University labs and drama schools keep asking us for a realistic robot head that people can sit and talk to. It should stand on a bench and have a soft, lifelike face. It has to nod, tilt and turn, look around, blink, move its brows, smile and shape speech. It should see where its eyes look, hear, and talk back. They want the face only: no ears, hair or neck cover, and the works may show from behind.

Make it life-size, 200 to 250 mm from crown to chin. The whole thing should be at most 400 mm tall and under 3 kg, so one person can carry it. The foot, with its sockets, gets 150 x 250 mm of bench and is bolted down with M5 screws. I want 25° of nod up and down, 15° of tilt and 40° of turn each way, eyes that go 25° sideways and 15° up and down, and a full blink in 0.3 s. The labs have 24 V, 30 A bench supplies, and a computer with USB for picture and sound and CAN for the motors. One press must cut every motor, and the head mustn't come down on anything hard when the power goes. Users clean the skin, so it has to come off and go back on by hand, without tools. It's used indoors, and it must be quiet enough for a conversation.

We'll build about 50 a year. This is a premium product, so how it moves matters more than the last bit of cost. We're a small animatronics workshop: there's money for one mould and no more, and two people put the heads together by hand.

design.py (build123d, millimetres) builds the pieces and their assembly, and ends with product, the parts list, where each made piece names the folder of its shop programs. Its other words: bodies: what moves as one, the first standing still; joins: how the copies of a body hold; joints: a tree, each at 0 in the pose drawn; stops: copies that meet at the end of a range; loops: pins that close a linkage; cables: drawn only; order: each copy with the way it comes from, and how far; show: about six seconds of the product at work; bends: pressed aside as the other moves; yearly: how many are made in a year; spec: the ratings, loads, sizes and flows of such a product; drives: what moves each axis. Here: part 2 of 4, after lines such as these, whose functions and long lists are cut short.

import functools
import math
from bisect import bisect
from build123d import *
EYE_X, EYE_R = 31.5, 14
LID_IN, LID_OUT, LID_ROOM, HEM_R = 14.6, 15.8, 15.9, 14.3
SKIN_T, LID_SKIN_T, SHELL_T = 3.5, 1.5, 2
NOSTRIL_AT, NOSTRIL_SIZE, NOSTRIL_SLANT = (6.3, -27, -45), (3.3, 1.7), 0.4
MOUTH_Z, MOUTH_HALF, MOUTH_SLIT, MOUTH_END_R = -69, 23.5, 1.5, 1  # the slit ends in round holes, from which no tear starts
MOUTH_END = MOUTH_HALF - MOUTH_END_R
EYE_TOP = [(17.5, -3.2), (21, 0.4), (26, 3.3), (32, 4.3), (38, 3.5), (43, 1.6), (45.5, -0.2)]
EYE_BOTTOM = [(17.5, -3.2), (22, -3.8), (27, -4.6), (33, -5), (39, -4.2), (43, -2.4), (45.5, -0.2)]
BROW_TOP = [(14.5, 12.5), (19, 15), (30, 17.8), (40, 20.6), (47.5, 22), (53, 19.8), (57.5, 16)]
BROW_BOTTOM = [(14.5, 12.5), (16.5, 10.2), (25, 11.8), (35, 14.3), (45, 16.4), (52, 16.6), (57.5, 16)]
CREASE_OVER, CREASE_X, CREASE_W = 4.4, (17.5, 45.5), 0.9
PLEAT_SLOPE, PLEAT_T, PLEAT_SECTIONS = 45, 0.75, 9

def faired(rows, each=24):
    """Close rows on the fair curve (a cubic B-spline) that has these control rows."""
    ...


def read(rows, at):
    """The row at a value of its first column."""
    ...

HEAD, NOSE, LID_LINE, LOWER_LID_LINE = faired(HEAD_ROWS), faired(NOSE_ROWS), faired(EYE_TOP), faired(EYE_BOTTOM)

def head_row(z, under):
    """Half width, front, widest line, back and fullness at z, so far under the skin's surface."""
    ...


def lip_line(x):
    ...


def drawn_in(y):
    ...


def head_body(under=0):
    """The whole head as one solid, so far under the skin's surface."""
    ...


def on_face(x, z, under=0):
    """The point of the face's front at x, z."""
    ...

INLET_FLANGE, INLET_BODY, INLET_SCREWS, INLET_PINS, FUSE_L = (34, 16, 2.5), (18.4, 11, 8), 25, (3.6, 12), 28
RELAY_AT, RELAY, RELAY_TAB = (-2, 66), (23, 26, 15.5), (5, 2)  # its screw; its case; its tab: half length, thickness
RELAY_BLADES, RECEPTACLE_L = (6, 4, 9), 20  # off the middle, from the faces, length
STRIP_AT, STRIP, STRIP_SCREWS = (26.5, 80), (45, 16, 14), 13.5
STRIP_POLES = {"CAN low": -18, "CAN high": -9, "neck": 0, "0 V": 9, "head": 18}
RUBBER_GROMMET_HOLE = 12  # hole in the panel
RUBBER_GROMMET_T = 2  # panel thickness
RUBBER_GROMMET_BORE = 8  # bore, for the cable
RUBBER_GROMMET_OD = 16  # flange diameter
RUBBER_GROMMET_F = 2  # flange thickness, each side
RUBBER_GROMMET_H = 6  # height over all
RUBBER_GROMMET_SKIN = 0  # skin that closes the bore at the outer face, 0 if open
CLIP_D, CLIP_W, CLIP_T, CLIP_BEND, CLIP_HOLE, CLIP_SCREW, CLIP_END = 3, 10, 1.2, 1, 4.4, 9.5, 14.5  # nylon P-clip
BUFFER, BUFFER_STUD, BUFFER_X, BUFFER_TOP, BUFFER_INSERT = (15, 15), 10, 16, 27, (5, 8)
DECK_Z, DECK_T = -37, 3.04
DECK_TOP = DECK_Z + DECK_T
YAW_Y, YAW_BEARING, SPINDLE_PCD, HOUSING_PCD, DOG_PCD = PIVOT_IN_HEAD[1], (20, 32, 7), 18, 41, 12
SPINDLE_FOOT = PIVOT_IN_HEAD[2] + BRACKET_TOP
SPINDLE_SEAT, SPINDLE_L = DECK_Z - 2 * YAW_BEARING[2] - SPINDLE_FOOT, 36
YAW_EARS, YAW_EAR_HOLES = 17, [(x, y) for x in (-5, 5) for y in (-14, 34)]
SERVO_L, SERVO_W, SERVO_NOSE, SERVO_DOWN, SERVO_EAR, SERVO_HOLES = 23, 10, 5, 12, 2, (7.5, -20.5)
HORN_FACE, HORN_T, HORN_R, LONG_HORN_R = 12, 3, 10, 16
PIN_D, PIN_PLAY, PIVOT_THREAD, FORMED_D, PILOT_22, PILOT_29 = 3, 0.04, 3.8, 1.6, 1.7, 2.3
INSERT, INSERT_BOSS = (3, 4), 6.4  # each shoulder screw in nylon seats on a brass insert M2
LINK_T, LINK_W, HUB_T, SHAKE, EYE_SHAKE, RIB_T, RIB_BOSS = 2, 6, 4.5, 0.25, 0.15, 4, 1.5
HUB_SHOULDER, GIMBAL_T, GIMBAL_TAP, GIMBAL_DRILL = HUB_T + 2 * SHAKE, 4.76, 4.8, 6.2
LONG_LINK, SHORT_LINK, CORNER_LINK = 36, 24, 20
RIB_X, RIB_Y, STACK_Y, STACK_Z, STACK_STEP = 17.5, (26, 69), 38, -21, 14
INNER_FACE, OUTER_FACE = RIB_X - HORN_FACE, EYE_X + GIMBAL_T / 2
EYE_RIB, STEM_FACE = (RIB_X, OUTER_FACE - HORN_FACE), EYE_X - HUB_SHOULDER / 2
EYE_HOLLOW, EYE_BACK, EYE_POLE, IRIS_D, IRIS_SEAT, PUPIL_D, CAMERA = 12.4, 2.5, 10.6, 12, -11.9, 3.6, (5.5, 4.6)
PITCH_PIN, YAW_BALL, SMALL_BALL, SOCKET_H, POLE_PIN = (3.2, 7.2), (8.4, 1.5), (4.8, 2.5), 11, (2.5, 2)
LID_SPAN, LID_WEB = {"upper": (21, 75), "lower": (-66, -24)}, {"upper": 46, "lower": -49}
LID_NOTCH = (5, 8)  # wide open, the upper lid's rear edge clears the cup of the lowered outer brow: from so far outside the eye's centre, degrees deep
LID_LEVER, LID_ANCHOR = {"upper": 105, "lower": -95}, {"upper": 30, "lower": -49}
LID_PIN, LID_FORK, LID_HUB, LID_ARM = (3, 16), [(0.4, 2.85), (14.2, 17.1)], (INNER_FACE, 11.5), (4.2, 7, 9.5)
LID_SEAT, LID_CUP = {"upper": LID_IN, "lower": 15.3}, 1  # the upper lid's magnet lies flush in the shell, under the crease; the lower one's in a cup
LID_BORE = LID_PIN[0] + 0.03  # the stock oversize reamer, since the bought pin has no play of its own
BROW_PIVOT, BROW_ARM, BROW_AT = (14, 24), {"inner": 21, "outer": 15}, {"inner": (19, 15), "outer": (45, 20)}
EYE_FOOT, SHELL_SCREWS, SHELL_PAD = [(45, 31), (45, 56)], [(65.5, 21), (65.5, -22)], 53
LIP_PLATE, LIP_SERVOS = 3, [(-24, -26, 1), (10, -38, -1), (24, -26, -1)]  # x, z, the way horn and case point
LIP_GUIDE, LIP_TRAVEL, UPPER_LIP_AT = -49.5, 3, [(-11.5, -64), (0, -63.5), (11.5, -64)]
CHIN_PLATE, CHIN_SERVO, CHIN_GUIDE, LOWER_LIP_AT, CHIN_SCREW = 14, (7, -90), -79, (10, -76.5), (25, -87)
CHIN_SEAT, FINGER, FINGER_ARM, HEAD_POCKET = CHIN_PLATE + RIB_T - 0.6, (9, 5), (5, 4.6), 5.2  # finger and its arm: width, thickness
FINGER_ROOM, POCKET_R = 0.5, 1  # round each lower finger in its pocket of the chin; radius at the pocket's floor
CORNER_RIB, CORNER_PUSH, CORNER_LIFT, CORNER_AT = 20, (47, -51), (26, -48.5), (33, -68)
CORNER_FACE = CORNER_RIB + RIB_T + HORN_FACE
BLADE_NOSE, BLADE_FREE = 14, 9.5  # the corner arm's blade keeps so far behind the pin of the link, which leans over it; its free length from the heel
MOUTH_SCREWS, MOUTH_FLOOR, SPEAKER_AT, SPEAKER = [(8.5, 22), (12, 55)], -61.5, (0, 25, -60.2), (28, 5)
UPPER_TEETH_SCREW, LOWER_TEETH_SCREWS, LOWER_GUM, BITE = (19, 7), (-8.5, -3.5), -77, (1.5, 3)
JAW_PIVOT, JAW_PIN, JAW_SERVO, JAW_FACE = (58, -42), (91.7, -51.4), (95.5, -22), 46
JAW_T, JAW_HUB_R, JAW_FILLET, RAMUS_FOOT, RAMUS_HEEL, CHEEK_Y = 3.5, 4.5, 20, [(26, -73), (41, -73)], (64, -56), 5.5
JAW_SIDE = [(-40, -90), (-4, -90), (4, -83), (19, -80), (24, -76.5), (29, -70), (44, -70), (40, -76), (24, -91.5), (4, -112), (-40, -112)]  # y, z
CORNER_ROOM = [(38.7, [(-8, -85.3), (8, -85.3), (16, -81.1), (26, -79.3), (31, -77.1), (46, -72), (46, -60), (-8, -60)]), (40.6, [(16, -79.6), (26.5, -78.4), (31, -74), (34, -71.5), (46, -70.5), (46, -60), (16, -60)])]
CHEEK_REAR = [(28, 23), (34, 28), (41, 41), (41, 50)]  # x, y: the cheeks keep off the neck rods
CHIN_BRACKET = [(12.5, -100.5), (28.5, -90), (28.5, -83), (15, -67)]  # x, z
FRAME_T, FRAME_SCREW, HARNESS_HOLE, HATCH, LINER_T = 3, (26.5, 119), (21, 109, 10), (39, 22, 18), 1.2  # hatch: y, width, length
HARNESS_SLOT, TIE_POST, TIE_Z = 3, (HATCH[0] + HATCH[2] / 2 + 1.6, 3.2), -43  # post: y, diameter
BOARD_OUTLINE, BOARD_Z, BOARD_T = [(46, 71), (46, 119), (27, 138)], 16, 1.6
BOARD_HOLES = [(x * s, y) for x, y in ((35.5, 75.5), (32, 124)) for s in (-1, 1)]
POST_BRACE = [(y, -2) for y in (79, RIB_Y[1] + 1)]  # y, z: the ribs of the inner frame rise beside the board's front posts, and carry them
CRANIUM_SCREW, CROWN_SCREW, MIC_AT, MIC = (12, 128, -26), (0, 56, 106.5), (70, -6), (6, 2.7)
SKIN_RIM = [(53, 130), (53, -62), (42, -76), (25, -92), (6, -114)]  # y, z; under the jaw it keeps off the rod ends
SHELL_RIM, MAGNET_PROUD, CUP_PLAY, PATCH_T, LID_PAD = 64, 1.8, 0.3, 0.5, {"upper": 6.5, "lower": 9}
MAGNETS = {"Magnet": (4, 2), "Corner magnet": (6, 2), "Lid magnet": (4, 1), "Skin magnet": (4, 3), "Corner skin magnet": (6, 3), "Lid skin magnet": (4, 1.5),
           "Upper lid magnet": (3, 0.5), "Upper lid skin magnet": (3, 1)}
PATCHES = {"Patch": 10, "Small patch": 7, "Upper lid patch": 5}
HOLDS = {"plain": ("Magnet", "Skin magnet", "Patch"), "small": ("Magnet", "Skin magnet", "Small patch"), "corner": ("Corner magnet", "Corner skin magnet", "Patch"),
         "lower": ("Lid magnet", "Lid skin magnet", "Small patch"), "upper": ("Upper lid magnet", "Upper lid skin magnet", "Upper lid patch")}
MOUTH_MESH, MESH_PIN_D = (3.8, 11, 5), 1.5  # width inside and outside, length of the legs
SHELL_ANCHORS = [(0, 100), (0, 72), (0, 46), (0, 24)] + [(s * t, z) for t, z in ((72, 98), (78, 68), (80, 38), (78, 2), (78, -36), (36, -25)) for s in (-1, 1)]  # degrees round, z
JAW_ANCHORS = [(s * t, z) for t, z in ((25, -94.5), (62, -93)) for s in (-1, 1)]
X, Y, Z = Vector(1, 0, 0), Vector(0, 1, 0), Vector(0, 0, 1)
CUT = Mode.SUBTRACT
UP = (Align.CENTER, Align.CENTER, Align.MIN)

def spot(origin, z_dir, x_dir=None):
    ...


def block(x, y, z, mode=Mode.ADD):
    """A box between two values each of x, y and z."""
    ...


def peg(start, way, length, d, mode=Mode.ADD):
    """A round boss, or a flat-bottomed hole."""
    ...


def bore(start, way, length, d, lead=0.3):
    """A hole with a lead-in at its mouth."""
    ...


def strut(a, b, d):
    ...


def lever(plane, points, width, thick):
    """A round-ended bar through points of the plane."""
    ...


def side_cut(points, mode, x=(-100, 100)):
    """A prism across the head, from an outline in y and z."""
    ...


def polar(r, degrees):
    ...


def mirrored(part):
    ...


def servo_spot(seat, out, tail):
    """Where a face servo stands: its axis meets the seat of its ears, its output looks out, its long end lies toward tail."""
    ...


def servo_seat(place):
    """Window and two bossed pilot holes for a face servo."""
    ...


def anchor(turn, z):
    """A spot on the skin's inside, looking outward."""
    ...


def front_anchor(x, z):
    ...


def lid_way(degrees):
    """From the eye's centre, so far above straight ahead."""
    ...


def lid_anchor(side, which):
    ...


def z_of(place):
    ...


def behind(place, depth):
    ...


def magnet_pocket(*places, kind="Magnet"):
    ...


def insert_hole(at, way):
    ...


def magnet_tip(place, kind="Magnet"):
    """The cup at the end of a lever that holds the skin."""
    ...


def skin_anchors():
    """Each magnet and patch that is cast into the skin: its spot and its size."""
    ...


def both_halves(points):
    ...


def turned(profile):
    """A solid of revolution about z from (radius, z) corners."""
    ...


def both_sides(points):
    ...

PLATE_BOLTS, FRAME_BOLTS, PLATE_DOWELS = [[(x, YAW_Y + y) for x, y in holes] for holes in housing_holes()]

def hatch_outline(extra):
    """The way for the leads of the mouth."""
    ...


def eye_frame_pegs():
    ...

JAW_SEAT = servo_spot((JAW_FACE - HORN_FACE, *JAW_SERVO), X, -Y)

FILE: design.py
def make_inner_frame():
    floor, ears = DECK_TOP + FRAME_T, SPINDLE_FOOT + SPINDLE_L + 0.5 + YAW_EARS
    with BuildPart() as frame:
        with BuildSketch(Plane.XY.offset(DECK_TOP)):
            Polygon(*both_halves([(RIB_X - 0.4, 64), (RIB_X - 0.4, RIB_Y[1] + 1), (39.5, RIB_Y[1] + 1), (39.5, 108), (34, 125), (27, 127)]), align=None)
            with Locations((0, YAW_Y)):
                Circle(10.4, mode=CUT)
        extrude(amount=FRAME_T, dir=Z)
        peg((*HARNESS_HOLE[:2], DECK_TOP), -Z, DECK_T + 1, HARNESS_HOLE[2] + 2 * LINER_T)  # a collar keeps the wires off the plate's edge
        bore((*HARNESS_HOLE[:2], floor), -Z, FRAME_T + DECK_T + 1, HARNESS_HOLE[2])
        block((-9, 9), (YAW_Y - 18, YAW_Y - 10.4), (DECK_TOP, ears))  # seats of the yaw servo
        block((-9, 9), (YAW_Y + 30.4, YAW_Y + 38), (DECK_TOP, ears))
        for side in (-1, 1):
            rib = JAW_FACE - HORN_FACE
            side_cut([(RIB_Y[1] + 1, floor), (125, floor), (125, -8), (112, -14), (88, -14), *POST_BRACE], Mode.ADD, sorted((side * rib, side * (rib - RIB_T))))
            block((side * 7, side * 17), (121, CRANIUM_SCREW[1]), (DECK_TOP, CRANIUM_SCREW[2] + 4))
            peg((side * CRANIUM_SCREW[0], *CRANIUM_SCREW[1:]), -Y, 7, PILOT_29, CUT)
        for x, y in BOARD_HOLES:
            peg((x, y, -13), Z, BOARD_Z + 13, 7)
            peg((x, y, BOARD_Z), -Z, 10, PILOT_29, CUT)
        servo_seat(JAW_SEAT)
        for x, y in YAW_EAR_HOLES:
            peg((x, YAW_Y + y, ears), -Z, 9, PILOT_29, CUT)
        for x, y in FRAME_BOLTS + both_sides([FRAME_SCREW]):
            peg((x, y, DECK_TOP), Z, FRAME_T, 3.3, CUT)
        for x, y in PLATE_BOLTS:  # their heads bear on the plate
            peg((x, y, DECK_TOP), Z, FRAME_T, 6.2, CUT)
        x, y, _ = HARNESS_HOLE  # the finished harness, with its plugs, is laid in from behind
        block((x - HARNESS_SLOT / 2, x + HARNESS_SLOT / 2), (y, y + 30), (DECK_Z - 1, floor), CUT)
    return frame.part


def make_board():
    with BuildPart() as board:
        with BuildSketch():
            Polygon(*both_halves(BOARD_OUTLINE), align=None)
            with Locations(*BOARD_HOLES):
                Circle(3.2 / 2, mode=CUT)
        extrude(amount=BOARD_T, dir=Z)
    return board.part


# ---------------------------------------------------------------- eyes and brows
EYE_STACK = ["lower lid", "eye yaw", "upper lid", "eye pitch", "inner brow", "outer brow"]


def eye_seat(name, side=1):
    """The servos stand one over the other and look inward and outward in turn."""
    k = EYE_STACK.index(name)
    return servo_spot((side * EYE_RIB[k % 2], STACK_Y, STACK_Z + k * STACK_STEP), X * side * (1 if k % 2 else -1), Y)


@functools.cache
def make_right_eye_frame():
    top = STACK_Z + 5 * STACK_STEP + 8
    with BuildPart() as frame:
        side_cut([(RIB_Y[0], DECK_TOP), (RIB_Y[1], DECK_TOP), (RIB_Y[1], 28), (RIB_Y[1] - 7, top), (RIB_Y[0], top), (RIB_Y[0], 36), (BROW_PIVOT[0], BROW_PIVOT[1] + 3),
                  (BROW_PIVOT[0], BROW_PIVOT[1] - 3), (18, 14), (18, -6), (RIB_Y[0], -14)], Mode.ADD, EYE_RIB)
        block((RIB_X, 50), RIB_Y, (DECK_TOP, DECK_TOP + FRAME_T))
        with BuildSketch(Plane.XZ.offset(-RIB_Y[1])):  # outrigger for the face shell
            Polygon((RIB_X, DECK_TOP), (50, DECK_TOP), (SHELL_PAD, -27), (SHELL_PAD, 25), (RIB_X, 25), align=None)
            with Locations((34.5, -4.5)):
                RectangleRounded(20, 47, 5, mode=CUT)
        extrude(amount=2 * (RIB_Y[1] - SHELL_SCREWS[0][0]), dir=-Y)
        for x0, x1 in (*LID_FORK, (STEM_FACE - HUB_T, STEM_FACE)):  # pivots of the lids and of the gimbal
            lever(Plane.YZ.offset(x0), [(0, 0), (20, 0)], INSERT_BOSS, x1 - x0)
        block((LID_FORK[0][0], STEM_FACE), (18, 23.5), (-INSERT_BOSS / 2, INSERT_BOSS / 2))
        bore(X * LID_FORK[0][0], X, LID_FORK[1][1] - LID_FORK[0][0], LID_PIN[0] - 0.05)  # reamed to 2.97
        brow = (INNER_FACE + HUB_T + SHAKE, OUTER_FACE - HUB_T - SHAKE)
        peg((brow[0], *BROW_PIVOT), X, brow[1] - brow[0], 7)
        for at, way in (((STEM_FACE, 0, 0), -X), ((brow[0], *BROW_PIVOT), X), ((brow[1], *BROW_PIVOT), -X)):
            insert_hole(at, way)
        for name in EYE_STACK:
            servo_seat(eye_seat(name))
        for at in EYE_FOOT:
            peg((*at, DECK_TOP), Z, FRAME_T, 3.3, CUT)
        for at in eye_frame_pegs():
            with Locations(spot((*at, DECK_TOP), -Z)):
                Cone(1.5, 1.3, 2.5, align=UP)
        for y, z in SHELL_SCREWS:
            peg((SHELL_PAD, y, z), -X, 7.5, PILOT_29, CUT)
    return frame.part


def make_left_eye_frame():
    return mirrored(make_right_eye_frame())


def gimbal_outline():
    with BuildSketch() as outline:
        Rectangle(5.2, 2 * (EYE_POLE - EYE_SHAKE))
        Circle(3.3)
        with Locations(PITCH_PIN):
            Circle(2.8)
    return outline.sketch


def make_gimbal():
    outline, face = gimbal_outline(), GIMBAL_T / 2
    with BuildPart() as gimbal:
        extrude(Plane.YZ * outline, face, both=True)
        bore((face, 0, 0), -X, GIMBAL_T, PIN_D)
        peg((face, *PITCH_PIN), -X, GIMBAL_T, 2, CUT)  # M2
        for side in (-1, 1):
            peg(Z * side * (EYE_POLE - EYE_SHAKE), -Z * side, GIMBAL_TAP, 2, CUT)  # M2
            peg(Z * side * (EYE_POLE - EYE_SHAKE), -Z * side, GIMBAL_DRILL, FORMED_D, CUT)
    return gimbal.part


@functools.cache
def make_right_eyeball():
    with BuildPart() as room:
        Sphere(EYE_HOLLOW)
        block((-20, 20), (IRIS_SEAT + CAMERA[1], 20), (-EYE_POLE, EYE_POLE), Mode.INTERSECT)
        block((5.5, 20), (-20, YAW_BALL[1] + 2.5), (-20, -SMALL_BALL[1] - 1), CUT)  # shelf for the ball link
    with BuildPart() as ball:
        Sphere(EYE_R, rotation=(90, 0, 0))
        block((-20, 20), (EYE_BACK, 20), (-20, 20), CUT)
        add(room.part, mode=CUT)
        peg((*YAW_BALL, -SMALL_BALL[1]), -Z, 1.2, 3.2)
        peg((*YAW_BALL, -SMALL_BALL[1] - 1), -Z, 4.5, 4.6)
        peg((*YAW_BALL, -SMALL_BALL[1]), -Z, 5, FORMED_D, CUT)
        peg((*YAW_BALL, 4), Z, 12, 4.6, CUT)  # way for the driver
        peg(Y * IRIS_SEAT, -Y, 3, IRIS_D + 0.06, CUT)
        bore(Y * IRIS_SEAT, Y, CAMERA[1], CAMERA[0] + 0.1)
        peg(-Z * EYE_R, Z, 2 * EYE_R, POLE_PIN[0], CUT)
        for side in (-1, 1):  # seats for the heads of the pole screws
            seat = side * (EYE_POLE + POLE_PIN[1] - 2 * EYE_SHAKE)
            peg(Z * seat, Z * side, 3, 4.4, CUT)
            block((-2, 2), (0, EYE_BACK), (seat, side * EYE_R), CUT)
        block((3.6, 11), (EYE_BACK - 2.2, EYE_BACK), (7, EYE_R), CUT)  # room for the pitch link
    return ball.part


def make_left_eyeball():
    return mirrored(make_right_eyeball())


def make_iris():
    with BuildPart() as iris:
        Sphere(EYE_R, rotation=(90, 0, 0))
        peg(Y * IRIS_SEAT, -Y, 3, IRIS_D, Mode.INTERSECT)
        peg(Y * IRIS_SEAT, -Y, 3, PUPIL_D, CUT)
    return iris.part


def make_camera():
    with BuildPart() as camera:
        peg(Y * IRIS_SEAT, Y, CAMERA[1], CAMERA[0])
        peg(Y * IRIS_SEAT, -Y, 1.8, PUPIL_D - 0.1)
    return camera.part


def lid_pin(which):
    return tuple(lid_way(LID_LEVER[which]) * HORN_R)[1:]


def lid_knuckles():
    """From where to where the upper lid reaches along its pin."""
    return LID_FORK[0][1] + EYE_SHAKE, LID_FORK[1][0] - EYE_SHAKE


@functools.cache
def lid(which):
    (first, last), (x0, x1), (clear, root, arm) = LID_SPAN[which], lid_knuckles() if which == "upper" else LID_HUB, LID_ARM
    section, turn = lambda degrees: Plane((0, 0, 0), X, X.cross(lid_way(degrees))), Axis((0, 0, 0), -X)
    web, cup, (d, high) = sorted((LID_LEVER[which], LID_WEB[which])), lid_anchor(1, which), MAGNETS[HOLDS[which][0]]
    with BuildPart() as shell:
        with BuildSketch(section(first)):
            with Locations((EYE_X, 0)):
                Circle(LID_OUT)
            Polygon((x0, 1), (x1, 1), (x1, clear), (EYE_X, clear), (EYE_X, arm), (EYE_X - EYE_R + 1, arm), (x0, root), align=None)
            with Locations((EYE_X, 0)):
                Circle(LID_IN, mode=CUT)
            Polygon((x1, -20), (60, -20), (60, root), (EYE_X, root), (EYE_X, clear), (x1, clear), align=None, mode=CUT)
        revolve(axis=turn, revolution_arc=last - first)
        with BuildSketch(section(web[0])):
            Polygon((INNER_FACE, 1), (x1, 1), (x1, root), (INNER_FACE, root), align=None)
        revolve(axis=turn, revolution_arc=web[1] - web[0])
        lever(Plane.YZ.offset(INNER_FACE), [(0, 0), lid_pin(which)], INSERT_BOSS, HUB_T)
        peg(X * x0, X, x1 - x0, 7)
        if which == "upper":
            with BuildSketch(section(last - LID_NOTCH[1])):
                with Locations((EYE_X + LID_NOTCH[0], 0)):
                    Rectangle(LID_OUT, LID_OUT, align=Align.MIN)
            revolve(axis=turn, revolution_arc=2 * LID_NOTCH[1], mode=CUT)
            peg(X * (LID_HUB[0] - EYE_SHAKE), X, LID_HUB[1] - LID_HUB[0] + 2 * EYE_SHAKE, 2 * clear, CUT)
            peg(behind(cup, high + 1), z_of(cup), LID_OUT - LID_IN + 2, d + 0.2, CUT)
        else:
            peg(behind(cup, LID_SEAT[which] + high - LID_IN), z_of(cup), LID_SEAT[which] - LID_IN + high + LID_CUP, INSERT_BOSS)
            magnet_pocket(cup, kind=HOLDS[which][0])
        bore(X * x0, X, x1 - x0, LID_BORE - 0.01)  # reamed to 3.03
        insert_hole((INNER_FACE, *lid_pin(which)), X)
    return shell.part


def make_right_upper_lid():
    return lid("upper")


def make_left_upper_lid():
    return mirrored(lid("upper"))


def make_right_lower_lid():
    return lid("lower")


def make_left_lower_lid():
    return mirrored(lid("lower"))


def brow_pin(which):
    return BROW_PIVOT[0], BROW_PIVOT[1] + BROW_ARM[which]


def brow_lever(which):
    x, tip = INNER_FACE if which == "inner" else OUTER_FACE - HUB_T, front_anchor(*BROW_AT[which])
    knee = (-5, 20) if which == "inner" else (5, 24)
    with BuildPart() as crank:
        lever(Plane.YZ.offset(x), [knee, BROW_PIVOT, brow_pin(which)], 5.4, HUB_T)
        peg((x, *BROW_PIVOT), X, HUB_T, 7)
        peg((x, *brow_pin(which)), X, HUB_T, INSERT_BOSS)
        strut((x + HUB_T / 2, *knee), behind(tip, 2.4), 3.8)
        magnet_tip(tip)
        bore((x, *BROW_PIVOT), X, HUB_T, PIN_D)
        insert_hole((x, *brow_pin(which)), X)
    return crank.part


def make_right_inner_brow_lever():
    return brow_lever("inner")


def make_left_inner_brow_lever():
    return mirrored(brow_lever("inner"))


def make_right_outer_brow_lever():
    return brow_lever("outer")


def make_left_outer_brow_lever():
    return mirrored(brow_lever("outer"))


def link_outline(length):
    with BuildSketch() as outline:
        with Locations((length / 2, 0)):
            SlotCenterToCenter(length, LINK_W)
    return outline.sketch


def link(length):
    outline = link_outline(length)
    with BuildPart() as bar:
        extrude(outline, LINK_T, dir=Z)
        with Locations((0, 0), (length, 0)):
            Hole(PIN_D / 2)
    return bar.part


def make_long_link():
    return link(LONG_LINK)


def make_short_link():
    return link(SHORT_LINK)


def make_corner_link():
    return link(CORNER_LINK)


# ---------------------------------------------------------------- mouth and jaw
def lip_seat(k):
    x, z, way = LIP_SERVOS[k]
    return servo_spot((x, LIP_PLATE, z), -Y, X * way)


def lip_pin(k):
    x, z, way = LIP_SERVOS[k]
    return x + way * HORN_R, z


def corner_seats(side):
    return [servo_spot((side * (CORNER_RIB + RIB_T), *at), X * side, Y * way) for at, way in ((CORNER_PUSH, 1), (CORNER_LIFT, -1))]


def make_mouth_frame():
    rib, (liner, hatch) = (CORNER_RIB, CORNER_RIB + RIB_T), (Pos(0, 0, DECK_Z - 2) * hatch_outline(extra) for extra in (LINER_T, 0))
    with BuildPart() as frame:
        with BuildSketch(Plane.XZ.offset(-LIP_PLATE)):
            Polygon(*both_halves([(rib[1], MOUTH_FLOOR), (rib[1], -42), (35.5, -33), (35.5, -18.5)]), align=None)
        extrude(amount=RIB_T, dir=Y)
        block((-rib[1], rib[1]), (LIP_PLATE, SPEAKER_AT[1] + 16), (MOUTH_FLOOR, MOUTH_FLOOR + 3.5))
        for side in (-1, 1):
            side_cut([(LIP_PLATE, MOUTH_FLOOR), (41, MOUTH_FLOOR), (48, CORNER_PUSH[1] - 7.5), (70.5, CORNER_PUSH[1] - 7.5), (70.5, -43.5), (66, -43.5), (63, DECK_Z), (LIP_PLATE, DECK_Z)], Mode.ADD, sorted(side * x for x in rib))
            for x, y in MOUTH_SCREWS:
                block((side * x, side * rib[0]), (y - 3, y + 3), (DECK_Z - 3.6, DECK_Z))
                peg((side * x, y, DECK_Z), -Z, 7, 6.4)
                peg((side * x, y, DECK_Z), -Z, 7, PILOT_29, CUT)
            cheek = JAW_FACE - HUB_T - SHAKE  # pivot of the jaw
            block((side * rib[0], side * cheek), (JAW_PIVOT[0] - 5, JAW_PIVOT[0] + 5), (JAW_PIVOT[1] - 2.7, DECK_Z))
            peg((side * cheek, *JAW_PIVOT), -X * side, INSERT[1] + 1, INSERT_BOSS)
            insert_hole((side * cheek, *JAW_PIVOT), -X * side)
            for seat in corner_seats(side):
                servo_seat(seat)
        block((-rib[0], rib[0]), (HATCH[0] - 4, HATCH[0] + 4), (DECK_Z - 2, DECK_Z))
        extrude(liner, DECK_T + 2.5, dir=Z)  # it keeps the leads off the plate's edge
        peg((0, TIE_POST[0], DECK_Z), -Z, DECK_Z - TIE_Z + 4, TIE_POST[1])  # the video cable is tied to this post
        block((-3, 3), (TIE_POST[0] - 1.6, TIE_POST[0] + 2.4), (TIE_Z - 4.1, TIE_Z - 2.5))
        extrude(hatch, DECK_T + 2.5, dir=Z, mode=CUT)
        for k in range(3):
            servo_seat(lip_seat(k))
            guide_post(lip_pin(k)[0], LIP_PLATE, LIP_GUIDE)
        for x, y in both_sides([UPPER_TEETH_SCREW]):
            peg((x, y, MOUTH_FLOOR), Z, 6.5, 5)
            peg((x, y, MOUTH_FLOOR), Z, 5.5, PILOT_22, CUT)
        peg(SPEAKER_AT, Z, 3, SPEAKER[0] + 0.3, CUT)
        peg(SPEAKER_AT, -Z, 3, SPEAKER[0] - 4, CUT)
    return frame.part


def guide_post(x, plate, z):
    peg((x, plate, z), -Y, HORN_FACE, INSERT_BOSS)
    insert_hole((x, plate - HORN_FACE, z), Y)


def finger(pin, plate, guide, knee, tip):
    """It hangs on a horn at pin, slides on a guide screw, and reaches round the teeth to the lip. Plate and arm bear the servo's peak of 45 N."""
    back, tip, (wide, thick), (narrow, high) = plate - HORN_FACE - SHAKE, front_anchor(*tip), FINGER, FINGER_ARM
    plane, heel, slide = Plane.XZ.offset(-back), behind(tip, 1.4), 2 * LIP_TRAVEL + 0.8
    ends, way, elbow = (pin[1], guide - slide / 2, guide + slide / 2), math.copysign(1, pin[1] - guide), heel.Y + (0 if knee > heel.Z else 2.5)
    with BuildPart() as arm:
        lever(plane, [(pin[0], min(ends)), (pin[0], max(ends))], wide, thick)
        with BuildSketch(Plane.XY.offset(knee)):
            Polygon((pin[0] - wide / 2, back), (pin[0] - wide / 2, back - thick), (heel.X - narrow / 2, elbow), (heel.X + narrow / 2, elbow), (pin[0] + wide / 2, back - thick), (pin[0] + wide / 2, back), align=None)
            with Locations((heel.X, elbow)):
                Circle(narrow / 2)
        extrude(amount=high / 2, both=True)
        strut((heel.X, elbow, knee), heel, 4.2)
        magnet_tip(tip)
        side_cut([(back - thick, guide + way * slide), (back - LINK_T - 1, pin[1] + way * wide / 2), (back - thick, pin[1] + way * wide / 2)], CUT)
        for z in (pin[1], guide):
            peg((pin[0], back - LINK_T, z), -Y, 15, HEAD_POCKET, CUT)
        bore((pin[0], back - LINK_T, pin[1]), Y, LINK_T, PIN_D, 0.2)
        for under, width in ((0, PIN_D + 0.2), (LINK_T, HEAD_POCKET)):
            with BuildSketch(plane.offset(under)):
                with Locations((pin[0], guide)):
                    SlotCenterToCenter(slide if width < HEAD_POCKET else 2 * LIP_TRAVEL, width, rotation=90)
            extrude(amount=thick - under, mode=CUT)
    return arm.part


def upper_finger(k):
    return finger(lip_pin(k), LIP_PLATE, LIP_GUIDE, LIP_GUIDE - 5.7, UPPER_LIP_AT[k])


def make_left_upper_finger():
    return mirrored(upper_finger(2))


def make_middle_finger():
    return upper_finger(1)


def make_right_upper_finger():
    return upper_finger(2)


def make_right_lower_finger():
    return finger((CHIN_SERVO[0] + HORN_R, CHIN_SERVO[1]), CHIN_PLATE, CHIN_GUIDE, LOWER_GUM - 6, LOWER_LIP_AT)


def make_left_lower_finger():
    return mirrored(make_right_lower_finger())


def chin_seat(side):
    return servo_spot((side * CHIN_SERVO[0], CHIN_PLATE, CHIN_SERVO[1]), -Y, Z)


def make_lip_bracket():
    with BuildPart() as bracket:
        with BuildSketch(Plane.XZ.offset(-CHIN_PLATE)) as outline:
            Polygon(*both_halves(CHIN_BRACKET), align=None)
            fillet(outline.vertices(), 2)
        extrude(amount=RIB_T, dir=Y)
        for side in (-1, 1):
            servo_seat(chin_seat(side))
            guide_post(side * (CHIN_SERVO[0] + HORN_R), CHIN_PLATE, CHIN_GUIDE)
            peg((side * CHIN_SCREW[0], CHIN_PLATE, CHIN_SCREW[1]), Y, RIB_T, 3.1, CUT)
            peg((side * CHIN_SCREW[0], CHIN_SEAT, CHIN_SCREW[1]), Y, RIB_T, 6, CUT)
    return bracket.part


CORNER_HEEL = (CORNER_PUSH[0], CORNER_PUSH[1] - LONG_HORN_R)
CORNER_PIN = (CORNER_LIFT[0] - HORN_R, CORNER_LIFT[1] - CORNER_LINK)


def make_right_corner_arm():
    tip, step = front_anchor(*CORNER_AT), (CORNER_PIN[0] + BLADE_NOSE, CORNER_PIN[1] + 0.5)
    lap = tuple(Vector(CORNER_HEEL) + (Vector(step) - Vector(CORNER_HEEL)).normalized() * BLADE_FREE)[:2]  # the thick bar laps the blade as far as the horn lets it
    with BuildPart() as arm:
        lever(Plane.YZ.offset(CORNER_FACE + SHAKE), [CORNER_HEEL, step], LINK_W, LINK_T)
        lever(Plane.YZ.offset(CORNER_FACE - HUB_T), [step, CORNER_PIN, (8, CORNER_AT[1])], 5.4, HUB_T)
        lever(Plane.YZ.offset(CORNER_FACE - HUB_T), [lap, step], LINK_W, HUB_T + SHAKE)
        peg((CORNER_FACE, *CORNER_PIN), -X, HUB_T, INSERT_BOSS)
        strut((CORNER_FACE - HUB_T / 2, 8, CORNER_AT[1]), behind(tip, 1.6), 3.8)
        magnet_tip(tip, "Corner magnet")
        bore((CORNER_FACE + SHAKE + LINK_T, *CORNER_HEEL), -X, LINK_T, PIN_D, 0.2)
        insert_hole((CORNER_FACE, *CORNER_PIN), -X)
    return arm.part


def make_left_corner_arm():
    return mirrored(make_right_corner_arm())


def teeth(front, gum, bite, widths, thick):
    """An arch of teeth between the levels of gum and bite."""
    arch = lambda x: front + x * x / 30
    x, way = 0, math.copysign(1, bite - gum)
    for wide in widths:
        x += wide / 2 / math.hypot(1, x / 15)
        for side in (-1, 1):
            with BuildSketch(Plane((side * x, arch(x), gum), Vector(1, side * x / 15), Vector(-side * x / 15, 1))) as tooth:
                with Locations((0, (gum - bite) / 2)):
                    RectangleRounded(wide - 0.3, abs(bite - gum), 1)
            extrude(tooth.sketch, thick)
        x += wide / 2 / math.hypot(1, x / 15)
    with BuildSketch(Plane.XY.offset(gum)) as band:
        with BuildLine():
            ThreePointArc((-x, arch(x) + 0.5), (0, front + 0.4), (x, arch(x) + 0.5))
            Line((x, arch(x) + 0.5), (-x, arch(x) + 0.5))
        make_face()
    return band.sketch, way

def make_upper_teeth():
    with BuildPart() as arch:
        gum, way = teeth(-17.5, MOUTH_FLOOR, MOUTH_Z + BITE[0], (8, 6.5, 6, 5.5, 5.5), 3)
        extrude(gum, 2.5, dir=Z * way)
        block((-UPPER_TEETH_SCREW[0] - 3, UPPER_TEETH_SCREW[0] + 3), (-2, UPPER_TEETH_SCREW[1] + 3), (MOUTH_FLOOR - 2, MOUTH_FLOOR))
        for x, y in both_sides([UPPER_TEETH_SCREW]):
            peg((x, y, MOUTH_FLOOR), -Z, 2, 2.4, CUT)
    return arch.part


def make_lower_teeth():
    with BuildPart() as arch:
        gum, way = teeth(-15.5, LOWER_GUM, MOUTH_Z - BITE[1], (5, 5, 5.5, 5), 2.6)
        extrude(gum, 2, dir=Z * way)
        block((-4, 4), (-12, LOWER_TEETH_SCREWS[1] + 2.7), (LOWER_GUM, LOWER_GUM + 2))
        for y in LOWER_TEETH_SCREWS:
            peg((0, y, LOWER_GUM), Z, 2, 2.4, CUT)
    return arch.part


def magnet_bosses(anchors):
    """Leaves a boss for each magnet in the room of a shell."""
    with Locations(*[anchor(*a) * Pos(0, 0, -3) for a in anchors]):
        Cylinder(3.4, 4, align=UP, mode=CUT)


def ramus_outline(driven):
    """From the cheek up to the pivot; on the driven side it runs on, deep at the root, to the pin of the link."""
    hub, pin = Vector(JAW_PIVOT), Vector(JAW_PIN)
    across = lambda a, b, r: (b - a).normalized().rotate(Axis.Z, 90) * r
    front = hub + across(Vector(RAMUS_FOOT[0]), hub, JAW_HUB_R)
    rear = [RAMUS_HEEL, pin - across(Vector(RAMUS_HEEL), pin, INSERT_BOSS / 2), pin + across(hub, pin, INSERT_BOSS / 2), hub + across(hub, pin, JAW_HUB_R)] if driven else [hub - across(Vector(RAMUS_FOOT[1]), hub, JAW_HUB_R)]
    with BuildSketch() as outline:
        Polygon(*RAMUS_FOOT, *rear, front, align=None)
        if driven:
            fillet(outline.vertices().sort_by_distance(RAMUS_HEEL)[0], JAW_FILLET)
            with Locations(JAW_PIN):
                Circle(INSERT_BOSS / 2)
        with Locations(JAW_PIVOT):
            Circle(JAW_HUB_R)
    return outline.sketch


def make_jaw():
    ramus, rami = (JAW_FACE - HUB_T, JAW_FACE), {side: ramus_outline(side > 0) for side in (-1, 1)}
    (x0, z0), (x1, z1) = [(x + 0.5, z - 0.3) for x, z in CHIN_BRACKET[:2]]
    with BuildPart() as room:
        add(head_body(SKIN_T + JAW_T))
        with BuildSketch(Plane.XZ.offset(-CHEEK_Y)) as cheeks:  # they are solid round the way of the lip bracket
            for side in (-1, 1):
                Polygon(*[(side * x, z) for x, z in ((x0, z0), (x1, z1), (x1, -60), (70, -60), (70, -120), (x0, -120))][::side], align=None)
        extrude(cheeks.sketch, 60, dir=Y, mode=CUT)
        block((-3.2, 3.2), (-12, -1), (-120, -85), CUT)
        for side in (-1, 1):
            peg((side * CHIN_SCREW[0], CHIN_PLATE, CHIN_SCREW[1]), -Y, 40, 6.5, CUT)
    with BuildPart() as pockets:  # room for the fingers of the lower lip
        with BuildSketch(Plane.XZ.offset(-CHEEK_Y)):
            with Locations(*both_sides([(CHIN_SERVO[0] + HORN_R, CHIN_SERVO[1])])):
                SlotCenterToCenter(2 * LIP_TRAVEL, FINGER[0] + 2 * FINGER_ROOM, rotation=90)
        extrude(amount=CHEEK_Y - CHIN_PLATE + HORN_FACE + SHAKE + FINGER[1] + FINGER_ROOM)
        fillet(pockets.edges().group_by(Axis.Y)[0], POCKET_R)
    with BuildPart() as jaw:
        add(head_body(SKIN_T))
        side_cut(JAW_SIDE, Mode.INTERSECT)
        add(room.part, mode=CUT)
        with BuildSketch(Plane.XY.offset(-60)) as throat:
            Polygon(*both_halves(CHEEK_REAR), align=None)
        extrude(throat.sketch, 60, dir=-Z, mode=CUT)
        add(pockets.part, mode=CUT)
        block((-3.1, 3.1), (-11.9, -1.1), (-92, LOWER_GUM))  # post for the teeth
        for side in (-1, 1):
            for x, outline in CORNER_ROOM:
                side_cut(outline, CUT, sorted((side * (CHIN_SCREW[0] + 2.5), side * x)))
            extrude(Plane.YZ.offset(min(side * x for x in ramus)) * rami[side], HUB_T, dir=X)
            bore((side * JAW_FACE, *JAW_PIVOT), -X * side, HUB_T, PIN_D)
            peg((side * CHIN_SCREW[0], CHIN_PLATE, CHIN_SCREW[1]), -Y, 7, PILOT_29, CUT)
        insert_hole((JAW_FACE, *JAW_PIN), -X)
        for y in LOWER_TEETH_SCREWS:
            peg((0, y, LOWER_GUM), -Z, 6, PILOT_22, CUT)
        magnet_pocket(*[anchor(*a) for a in JAW_ANCHORS])
    return jaw.part


# ---------------------------------------------------------------- shells and skin
def mic_spot(side):
    return spot((side * (head_row(MIC_AT[1], SKIN_T)[0] * drawn_in(MIC_AT[0]) - 1), *MIC_AT), X * side)


def ear_tabs(extra, mode):
    """The shell's tabs behind the skin's edge."""
    with BuildSketch(Plane.YZ) as tabs:
        for low, high in ((SHELL_SCREWS[0][1] - 8, SHELL_SCREWS[0][1] + 8), (SHELL_SCREWS[1][1] - 8, MIC_AT[1] + 8)):
            with Locations((SHELL_RIM, (low + high) / 2)):
                RectangleRounded(24 + 2 * extra, high - low + 2 * extra, 5 + extra)
    extrude(tabs.sketch, 100, both=True, mode=mode)


def make_face_shell():
    with BuildPart() as keep:
        side_cut([(-60, -47), (8, -47), (30, -54), (SHELL_RIM - 3, -54), (SHELL_RIM, -48), (SHELL_RIM, 130), (-60, 130)], Mode.ADD)
        ear_tabs(0, Mode.ADD)
    with BuildPart() as room:
        add(head_body(SKIN_T + SHELL_T))
        magnet_bosses(SHELL_ANCHORS)
        block((-6, 6), (CROWN_SCREW[1] - 6, SHELL_RIM + 1), (CROWN_SCREW[2], 130), CUT)
        for side in (-1, 1):
            for y, z in SHELL_SCREWS:
                peg((side * SHELL_PAD, y, z), X * side, 20, 10, CUT)
            peg(behind(mic_spot(side), MIC[1] + 1), X * side, 8, MIC[0] + 3, CUT)
    with BuildPart() as shell:
        add(head_body(SKIN_T))
        add(keep.part, mode=Mode.INTERSECT)
        add(room.part, mode=CUT)
        with BuildSketch(Plane.XZ.offset(-16)):  # windows for lids and brows
            for side in (-1, 1):
                with Locations((side * EYE_X, 0)):
                    RectangleRounded(39, 37, 14)
                for (x, z), wide in zip(BROW_AT.values(), (17, 15)):
                    with Locations((side * (x - 1.5), z + 0.5)):
                        RectangleRounded(wide, 24, 4)
        extrude(amount=60, mode=CUT)
        magnet_pocket(*[anchor(*a) for a in SHELL_ANCHORS])
        for side in (-1, 1):
            for y, z in SHELL_SCREWS:
                peg((side * SHELL_PAD, y, z), X * side, 3, 3.1, CUT)
                peg((side * (SHELL_PAD + 3), y, z), X * side, 20, 6.2, CUT)
            peg(behind(mic_spot(side), MIC[1]), X * side, 8, MIC[0] + 0.2, CUT)
            peg(behind(mic_spot(side), MIC[1] + 3), X * side, 4, 4, CUT)
        peg(CROWN_SCREW, Z, 3, 3.1, CUT)
        peg(Vector(CROWN_SCREW) + Z * 3, Z, 10, 6.2, CUT)
    return shell.part


def make_cranium():
    x, y, z = CRANIUM_SCREW
    with BuildPart() as room:
        add(head_body(SKIN_T + SHELL_T))
        block((-5, 5), (SHELL_RIM, SHELL_RIM + 10), (CROWN_SCREW[2] - 7, 130), CUT)
        for side in (-1, 1):
            peg((side * x, y, z), Y, 20, 9.5, CUT)
    with BuildPart() as shell:
        add(head_body(SKIN_T))
        side_cut([(SHELL_RIM + 0.3, 130), (SHELL_RIM + 0.3, 30), (78, 30), (86, 22), (90, -30), (100, -42), (170, -42), (170, 130)], Mode.INTERSECT)
        add(room.part, mode=CUT)
        block((-4.5, 4.5), (CROWN_SCREW[1] - 4.5, SHELL_RIM + 5), (CROWN_SCREW[2] - 6.8, CROWN_SCREW[2]))  # tongue under the face shell
        peg(CROWN_SCREW, -Z, 7, PILOT_29, CUT)
        for side in (-1, 1):
            peg((side * x, y, z), Y, 3, 3.1, CUT)
            peg((side * x, y + 3, z), Y, 20, 6.2, CUT)
        with BuildSketch(Plane.XZ.offset(-125)):  # vents over the board
            with Locations((0, 48)):
                with GridLocations(9, 0, 5, 1):
                    SlotOverall(26, 3, rotation=90)
        extrude(amount=-40, mode=CUT)
    return shell.part


def almond(top, bottom, side=1):
    with BuildSketch(Plane.XZ.offset(2)) as opening:
        with BuildLine():
            Spline(*[(side * x, z) for x, z in top])
            Spline(*[(side * x, z) for x, z in bottom])
        make_face()
    return opening.sketch


def mouth_outline():
    run = [MOUTH_END * k / 6 for k in range(-6, 7)]
    with BuildSketch(Plane.XZ.offset(2)) as opening:
        with BuildLine():
            upper, lower = [Spline(*[(x, lip_line(x) + way * MOUTH_SLIT / 2) for x in run]) for way in (1, -1)]
            Line(upper @ 0, lower @ 0)
            Line(upper @ 1, lower @ 1)
        make_face()
        with Locations(*both_sides([(MOUTH_END, lip_line(MOUTH_END))])):
            Circle(MOUTH_END_R)
    return opening.sketch


@functools.cache
def skin_openings():
    """What is cut through the skin: eyes and mouth."""
    faces = [almond(EYE_TOP, EYE_BOTTOM, side) for side in (-1, 1)] + [mouth_outline()]
    with BuildPart() as cuts:
        for face in faces:
            extrude(face, 45, dir=-Y)
    return cuts.part


@functools.cache
def pleats(wall=0):
    """The crease of each upper lid, with so much wall round it. It fades out at the corners of the eye."""
    way, (first, last), reach, clear = Vector(polar(1, PLEAT_SLOPE)), CREASE_X, 16, 2
    with BuildPart() as fold:
        for k in range(PLEAT_SECTIONS):
            across, share = polar(1, 180 * k / (PLEAT_SECTIONS - 1))
            x = (first + last) / 2 - across * (last - first) / 2
            top, bottom = read(LID_LINE, x)[0], read(LOWER_LID_LINE, x)[0]
            mouth, deep = on_face(x, top + CREASE_OVER), (top - bottom + clear) * share - clear
            with BuildSketch(Plane.YZ.offset(x)):
                with Locations(Vector(mouth.Y, mouth.Z) + way * (deep - reach / 2)):
                    SlotCenterToCenter(reach, CREASE_W + 2 * wall, rotation=PLEAT_SLOPE)
        loft()
        mirror(about=Plane.YZ)
    return fold.part


def nostrils():
    with BuildPart() as cuts:
        for side in (-1, 1):
            x, y, z = NOSTRIL_AT
            with BuildSketch(Plane((side * x, y, z), Vector(1, 0, side * NOSTRIL_SLANT), Vector(side * NOSTRIL_SLANT, -2, -1))):
                Ellipse(*NOSTRIL_SIZE)
            extrude(amount=9)
    return cuts.part


@functools.cache
def lid_rooms():
    """The skin's margins hook round the edges of the lids, which push them."""
    edges = [tuple(lid_way(a) * 2 * LID_ROOM)[1:] for a in (LID_SPAN["upper"][0] - 0.4, LID_SPAN["lower"][1] + 0.4)]
    cups = [lid_anchor(side, "lower") for side in (-1, 1)]
    with BuildPart() as rooms:
        with Locations(*both_sides([(EYE_X, 0)])):
            Sphere(LID_ROOM, rotation=(0, 0, 90))
        side_cut([(0, 0), *edges], CUT)
        with Locations(*both_sides([(EYE_X, 0)])):
            Sphere(HEM_R, rotation=(0, 0, 90))
        for cup in cups:
            peg(behind(cup, 2), z_of(cup), LID_CUP + 2.1, INSERT_BOSS + 0.2)
    return rooms.part


@functools.cache
def skin_inside():
    """The head under the skin, less the walls of the pleats and a pad for each magnet of the lids."""
    walls = pleats(PLEAT_T)
    with BuildPart() as inside:
        add(head_body(SKIN_T))
        add(walls, mode=CUT)
        for side in (-1, 1):
            upper, lower = lid_anchor(side, "upper"), lid_anchor(side, "lower")
            peg(upper.position, z_of(upper), 2.5, LID_PAD["upper"], CUT)
            peg(behind(lower, -MAGNETS["Lid skin magnet"][1]) + Y * LID_PAD["lower"] / 2.5, -Y, 12, LID_PAD["lower"], CUT)
    return inside.part


def behind_the_rim():
    with BuildPart() as back:
        side_cut([*SKIN_RIM, (SKIN_RIM[-1][0], -130), (170, -130), (170, 130)], Mode.ADD)
    return back.part


def make_skin():
    back, inside, openings, lids, anchors = behind_the_rim(), skin_inside(), [skin_openings(), nostrils(), pleats()], lid_rooms(), skin_anchors()
    meshes = [*mouth_meshes(), mesh_pins()]
    with BuildPart() as skin:
        add(head_body())
        add(back, mode=CUT)
        add(inside, mode=CUT)
        add(lids, mode=CUT)
        add(openings, mode=CUT)
        for size in sorted({its for _, its in anchors}):
            with Locations(*[place for place, its in anchors if its == size]):
                Cylinder(size[0] / 2, size[1], align=UP, mode=CUT)
        add(meshes, mode=CUT)
    return skin.part


def patch_outline(d):
    with BuildSketch() as outline:
        Circle(d / 2)
    return outline.sketch


def patch(d):
    outline = patch_outline(d)
    with BuildPart() as disc:
        extrude(outline, PATCH_T, dir=Z)
    return disc.part


def make_patch():
    return patch(PATCHES["Patch"])


def make_small_patch():
    return patch(PATCHES["Small patch"])


def make_upper_lid_patch():
    return patch(PATCHES["Upper lid patch"])


def mouth_mesh_spot(side):
    """Midway through the skin at an end of the mouth; x points out toward the cheek."""
    middle = lambda x, up=0: (on_face(side * x, lip_line(x) + up) + on_face(side * x, lip_line(x) + up, SKIN_T)) / 2
    along = middle(MOUTH_END + 3) - middle(MOUTH_END - 3)
    return spot(middle(MOUTH_END), along.cross(middle(MOUTH_END, 4) - middle(MOUTH_END, -4)) * side, along) * Pos(0, 0, -PATCH_T / 2)


def mouth_mesh_outline():
    inside, outside, legs = MOUTH_MESH
    with BuildSketch() as outline:
        with Locations((-outside / 2, 0)):
            SlotCenterToCenter(outside, outside)
            SlotCenterToCenter(outside, inside, mode=CUT)
        split(bisect_by=Plane.YZ.offset(-legs))
        fillet(outline.vertices().group_by(Axis.X)[0], 1)
    return outline.sketch


def make_mouth_mesh():
    outline = mouth_mesh_outline()
    with BuildPart() as mesh:
        extrude(outline, PATCH_T, dir=Z)
    return mesh.part


def mouth_meshes():
    return [mouth_mesh_spot(side) * make_mouth_mesh() for side in (-1, 1)]


def mesh_pins():
    inside, outside, legs = MOUTH_MESH
    with BuildPart() as pins:
        for side in (-1, 1):
            for leg in (-1, 1):
                place = mouth_mesh_spot(side) * Pos(-legs / 2, leg * (inside + outside) / 4)
                peg(place.position, -z_of(place), SKIN_T, MESH_PIN_D)
    return pins.part


def hair_strip(low, high, x0, x1, proud):
    """A strip of hair that lies on the skin between two lines."""
    with BuildPart() as strip:
        for k in range(17):
            x = x0 + (x1 - x0) * (1 - math.cos(math.pi * k / 16)) / 2
            a, b = low(x), max(high(x), low(x) + 0.5)
            line = [on_face(x, a + (b - a) * t) for t in (0, 0.5, 1)]
            with BuildSketch(Plane.YZ.offset(x)):
                with BuildLine():
                    under = Spline(*[(p.Y + 0.02, p.Z) for p in line])
                    over = Spline(*[(p.Y - proud * t, p.Z) for p, t in zip(line, (0.7, 1, 0.5))])
                    Line(under @ 0, over @ 0)
                    Line(under @ 1, over @ 1)
                make_face()
        loft()
    return strip.part


@functools.cache
def make_right_eyebrow():
    low, high = faired(BROW_BOTTOM), faired(BROW_TOP)
    return hair_strip(lambda x: read(low, x)[0] - 0.2, lambda x: read(high, x)[0] + 0.3, BROW_TOP[0][0] + 0.4, BROW_TOP[-1][0], 0.7)


def make_left_eyebrow():
    return mirrored(make_right_eyebrow())


@functools.cache
def make_right_lashes():
    x0, x1 = EYE_TOP[0][0] + 0.5, EYE_TOP[-1][0] + 1.5
    low = lambda x: read(LID_LINE, x)[0] - 0.2
    return hair_strip(low, lambda x: low(x) + 0.6 + 1.3 * math.sin(math.pi * ((x - x0) / (x1 - x0)) ** 1.3), x0, x1, 0.9)


def make_left_lashes():
    return mirrored(make_right_lashes())


# ---------------------------------------------------------------- bought parts
def hex_socket(top, across, deep):
    with BuildSketch(Plane.XY.offset(top)) as socket:
        RegularPolygon(across / 2, 6, major_radius=False)
    extrude(socket.sketch, -deep, mode=CUT)


def cap_screw(d, length):
    head, key = {2: (3.8, 1.5), 3: (5.5, 2.5), 4: (7, 3)}[d]
    with BuildPart() as screw:
        turned([(0, -length), (0.38 * d, -length), (d / 2, 0.12 * d - length), (d / 2, 0), (head / 2, 0), (head / 2, 0.9 * d), (head / 2 - 0.08 * d, d), (0, d)])
        hex_socket(d, key, 0.55 * d)
    return screw.part


def button_screw(length, d=3):
    r, high = 0.95 * d, 0.55 * d
    with BuildPart() as screw:
        turned([(0, -length), (0.38 * d, -length), (d / 2, 0.12 * d - length), (d / 2, 0), (r, 0), (r, 0.15 * high), (0.91 * r, 0.4 * high), (0.7 * r, 0.76 * high), (0.42 * r, high), (0, high)])
        hex_socket(high, {3: 2, 4: 2.5}[d], 0.4 * d)
    return screw.part


def countersunk_screw(length):
    with BuildPart() as screw:
        turned([(0, -length), (1.2, -length), (1.5, 0.3 - length), (1.5, -1.86), (3.36, 0), (0, 0)])
        hex_socket(0, 2, 1.3)
    return screw.part


def tapping_screw(d, length):
    with BuildPart() as screw:
        turned([(0, -length), (0.1 * d, -length), (d / 2, 0.8 * d - length), (d / 2, 0), (0.95 * d, 0), (0.95 * d, 0.48 * d), (0.63 * d, 0.83 * d), (0, 0.83 * d)])
        with Locations((0, 0, 0.83 * d)):
            Box(d, 0.22 * d, d, mode=CUT)
            Box(0.22 * d, d, d, mode=CUT)
    return screw.part


def shoulder_screw(d, shoulder, thread, length, head, high, key):
    """z = 0 is the end of the shoulder."""
    with BuildPart() as screw:
        turned([(0, -length), (thread / 2 - 0.3, -length), (thread / 2, 0.3 - length), (thread / 2, 0), (d / 2, 0), (d / 2, shoulder), (head / 2, shoulder), (head / 2, shoulder + high), (0, shoulder + high)])
        hex_socket(shoulder + high, key, 0.75 * high)
    return screw.part


def pivot_screw(shoulder, length):
    return shoulder_screw(PIN_D - PIN_PLAY, shoulder, 2, length, 4.5, 1.6, 1.5)


def nut(across, high, d):
    with BuildPart() as part:
        with BuildSketch():
            RegularPolygon(across / 2, 6, major_radius=False)
            Circle(d / 2, mode=CUT)
        extrude(amount=high)
        with BuildSketch(Plane.XZ):
            Polygon((0, 0), (across / 2, 0), (0.6 * across, 0.06 * across), (0.6 * across, high - 0.06 * across), (across / 2, high), (0, high), align=None)
        revolve(axis=Axis.Z, mode=Mode.INTERSECT)
    return part.part


def sleeve(*profile):
    with BuildPart() as part:
        turned(profile)
    return part.part


def tube(inside, outside, z0, z1):
    return sleeve((inside / 2, z0), (outside / 2, z0), (outside / 2, z1), (inside / 2, z1))


def dowel(d, length):
    return sleeve((0, 0), (d / 2 - 0.2, 0), (d / 2, 0.2), (d / 2, length - 0.2), (d / 2 - 0.2, length), (0, length))


def make_circlip():
    """DIN 471, 20 x 1.2."""
    inner, lug, band, across = 9.5, 4, 2.6, 3.8
    with BuildPart() as clip:
        with BuildSketch() as flat:
            with Locations((0, 0.2 * band)):
                Circle(inner + 0.8 * band)
            with Locations((-across, -0.6 * inner), (across, -0.6 * inner)):
                Rectangle(lug, inner + lug, align=(Align.CENTER, Align.MAX))
            Circle(inner + lug, mode=Mode.INTERSECT)
            Circle(inner, mode=CUT)
            Rectangle(2 * across - lug, inner + 2 * lug, align=(Align.CENTER, Align.MAX), mode=CUT)
            fillet(flat.vertices(), 0.15 * band)
            with Locations(*both_sides([(across, -math.sqrt((inner + lug / 2) ** 2 - across**2))])):
                Circle(1, mode=CUT)
        extrude(amount=1.2)
    return clip.part


def make_servo_case():
    """z = 0 is the underside of the ears; the long end lies toward -x."""
    with BuildPart() as case:
        block((SERVO_NOSE - SERVO_L, SERVO_NOSE), (-SERVO_W / 2, SERVO_W / 2), (-SERVO_DOWN, 5))
        block((SERVO_HOLES[1] - 2.5, SERVO_HOLES[0] + 2.5), (-SERVO_W / 2, SERVO_W / 2), (0, SERVO_EAR))
        peg((0, 0, 5), Z, 3, SERVO_W - 0.6)
        peg((-6, 0, 5), Z, 2.5, 5)
        peg((0, 0, 5), Z, 3, 4.06, CUT)
        with Locations(*[(x, 0, SERVO_EAR) for x in SERVO_HOLES]):
            Hole(2.3 / 2, SERVO_EAR)
    return case.part


def servo_output(reach):
    """Spline and horn; the horn points along x."""
    with BuildPart() as horn:
        peg((0, 0, 5.1), Z, 4, 4)
        peg((0, 0, 8.1), Z, HORN_FACE - 8.1, 7)
        lever(Plane.XY.offset(HORN_FACE - HORN_T), [(0, 0), (reach, 0)], 5, HORN_T)
        peg((reach, 0, HORN_FACE), -Z, HORN_T, 2, CUT)  # M2
        hex_socket(HORN_FACE, 1.5, 1)
    return horn.part


def make_ball_socket():
    with BuildPart() as socket:
        Cylinder(3.5, 2)
        peg((2.8, 0, 0), X, 2, 1.9)
        peg((4.5, 0, 0), X, SOCKET_H - 4.5, 3.4)
        peg((SOCKET_H, 0, 0), -X, 5.5, 2, CUT)  # M2
        Sphere(SMALL_BALL[0] / 2 + 0.03, mode=CUT)
    return socket.part


def make_speaker():
    """z = 0 is the front of the rim; the sound goes to -z."""
    r = SPEAKER[0] / 2
    return sleeve((r - 2, 0), (r, 0), (r, 1.2), (11, 2.6), (6.75, 2.6), (6.75, SPEAKER[1]), (0, SPEAKER[1]), (0, 0.8), (4, 1.6), (r - 2, 0.6))


def make_socket(d):
    """A round socket with a thread d: z = 0 is the back of the panel, the plug comes from +z."""
    r = d / 2
    return sleeve((0, -12), (r - 3, -12), (r - 3, -7.5), (r, -7.5), (r, -2.5), (r + 1.5, -2.5), (r + 1.5, 0), (r, 0), (r, 11.5), (r - 1.4, 11.5), (r - 1.4, 3), (0, 3))


def make_video_socket():
    """z = 0 is the back of the panel. Its mouth is USB type C."""
    with BuildPart() as socket:
        turned([(0, -12), (5, -12), (5, -7.5), (8, -7.5), (8, -2.5), (9.5, -2.5), (9.5, 0), (8, 0), (8, 8), (0, 8)])
        with BuildSketch(Plane.XY.offset(8)):
            SlotOverall(8.34, 2.56)
            Rectangle(6.69, 0.7, mode=CUT)
        extrude(amount=-6.2, mode=CUT)
    return socket.part


def make_power_inlet():
    """XT60E-M: z = 0 is the face of the panel."""
    with BuildPart() as inlet:
        with BuildSketch():
            RectangleRounded(*INLET_FLANGE[:2], 4)
        extrude(amount=INLET_FLANGE[2])
        with Locations((0, 0, -INLET_BODY[2])):
            Box(*INLET_BODY, align=UP)
        with BuildSketch(Plane.XY.offset(INLET_FLANGE[2])) as mouth:
            Rectangle(13.6, 6.4)
            chamfer(mouth.vertices().group_by(Axis.X)[-1], 2)
        extrude(amount=-8, mode=CUT)
        for side in (-1, 1):
            peg((side * INLET_PINS[0], 0, -INLET_PINS[1]), Z, 13.5, 3.5)
            peg((side * INLET_SCREWS / 2, 0, 0), Z, INLET_FLANGE[2], 3.2, CUT)
    return inlet.part


def make_fuse_holder():
    """z = 0 is the face of the panel."""
    return sleeve((0, -FUSE_L), (4.5, -FUSE_L), (4.5, -9), (6, -9), (6, 0), (7.5, 0), (7.5, 3), (6, 3), (6, 16), (0, 16))


def relay_blade(across, row):
    """Where a blade leaves the case: the contacts lie away from the tab (-1), the coil next to it (1); row 0 is the one by the ceiling."""
    (wide, long, high), tab, (off, inset, _) = RELAY, RELAY_TAB[0], RELAY_BLADES
    return Vector(across * off - tab - wide / 2, long - tab, high - inset if row else inset)


def make_relay():
    """The origin is under the hole of its tab; the blades point along y."""
    (wide, long, high), (tab, thick) = RELAY, RELAY_TAB
    with BuildPart() as relay:
        block((-tab - wide, -tab), (-tab, long - tab), (0, high))
        fillet(relay.edges().filter_by(Axis.Y), 1)
        block((-tab - 1, tab), (-tab, tab), (0, thick))
        peg((0, 0, 0), Z, thick, 3.4, CUT)
        with Locations(*[relay_blade(across, row) for across in (-1, 1) for row in (0, 1)]):
            Box(6.3, RELAY_BLADES[2], 0.8, align=(Align.CENTER, Align.MIN, Align.CENTER))
    return relay.part


def make_terminal_strip():
    """It stands on z = 0; the wires go in along y."""
    with BuildPart() as strip:
        Box(*STRIP, align=UP)
        for x in STRIP_POLES.values():
            for side in (-1, 1):
                peg((x, side * STRIP[1] / 2, STRIP[2] / 2), -Y * side, 6, 4.6, CUT)
                peg((x, side * STRIP[1] / 4, STRIP[2]), -Z, 2.5, 4.2, CUT)  # its clamping screws
        for side in (-1, 1):
            peg((side * STRIP_SCREWS, 0, STRIP[2]), -Z, STRIP[2] - 3, 6, CUT)
            peg((side * STRIP_SCREWS, 0, 0), Z, 3, 3.2, CUT)
    return strip.part


def make_buffer():
    """z = 0 is the steel plate that carries its stud."""
    r, high = BUFFER[0] / 2, BUFFER[1]
    return sleeve((0, -BUFFER_STUD), (1.6, -BUFFER_STUD), (2, 0.4 - BUFFER_STUD), (2, 0), (r, 0), (r, high - 0.6), (r - 0.6, high), (0, high))


def make_cable_clip():
    """The lower leg lies on z = 0; the cable runs along y over x = 0."""
    r, b = CLIP_D / 2 + CLIP_T / 2, CLIP_BEND + CLIP_T / 2
    axis, upper = r + CLIP_T / 2, 1.5 * CLIP_T + 0.2
    fall = math.degrees(math.asin((axis - upper - b) / (r + b)))
    bend = polar(r + b, fall)[0]
    with BuildPart() as band:
        with BuildLine(Plane.XZ) as path:
            Line((CLIP_END, CLIP_T / 2), (0, CLIP_T / 2))
            CenterArc((0, axis), r, -90, -270 - fall)
            CenterArc((bend, upper + b), b, 180 - fall, 90 + fall)
            Line((bend, upper), (CLIP_END, upper))
        with BuildSketch(Plane((CLIP_END, 0, CLIP_T / 2), Y, -X)):
            Rectangle(CLIP_W, CLIP_T)
        sweep(path=path.line)
        peg((CLIP_SCREW, 0, 0), Z, 5, CLIP_HOLE, CUT)
        fillet(band.edges().filter_by(Axis.Z).group_by(Axis.X)[-1], 0.4 * CLIP_W)
    return band.part


def make_rubber_grommet_grommet():
    with BuildPart() as grommet:
        with Locations((0, 0, RUBBER_GROMMET_F / 2), (0, 0, -RUBBER_GROMMET_T - RUBBER_GROMMET_F / 2)):
            Cylinder(RUBBER_GROMMET_OD / 2, RUBBER_GROMMET_F)
        fillet(grommet.edges(), 0.4 * RUBBER_GROMMET_F)
        with Locations((0, 0, -RUBBER_GROMMET_T / 2)):
            Cylinder(RUBBER_GROMMET_HOLE / 2, RUBBER_GROMMET_T)  # the groove that the panel sits in
        with Locations((0, 0, RUBBER_GROMMET_F - RUBBER_GROMMET_SKIN)):
            Cylinder(RUBBER_GROMMET_BORE / 2, RUBBER_GROMMET_H - RUBBER_GROMMET_SKIN, align=(Align.CENTER, Align.CENTER, Align.MAX), mode=Mode.SUBTRACT)
        rims = grommet.edges().filter_by(GeomType.CIRCLE).filter_by(lambda e: abs(e.radius - RUBBER_GROMMET_BORE / 2) < 0.01).sort_by(Axis.Z)
        fillet(rims[:1] if RUBBER_GROMMET_SKIN else rims, 0.2 * RUBBER_GROMMET_F)
    return grommet.part
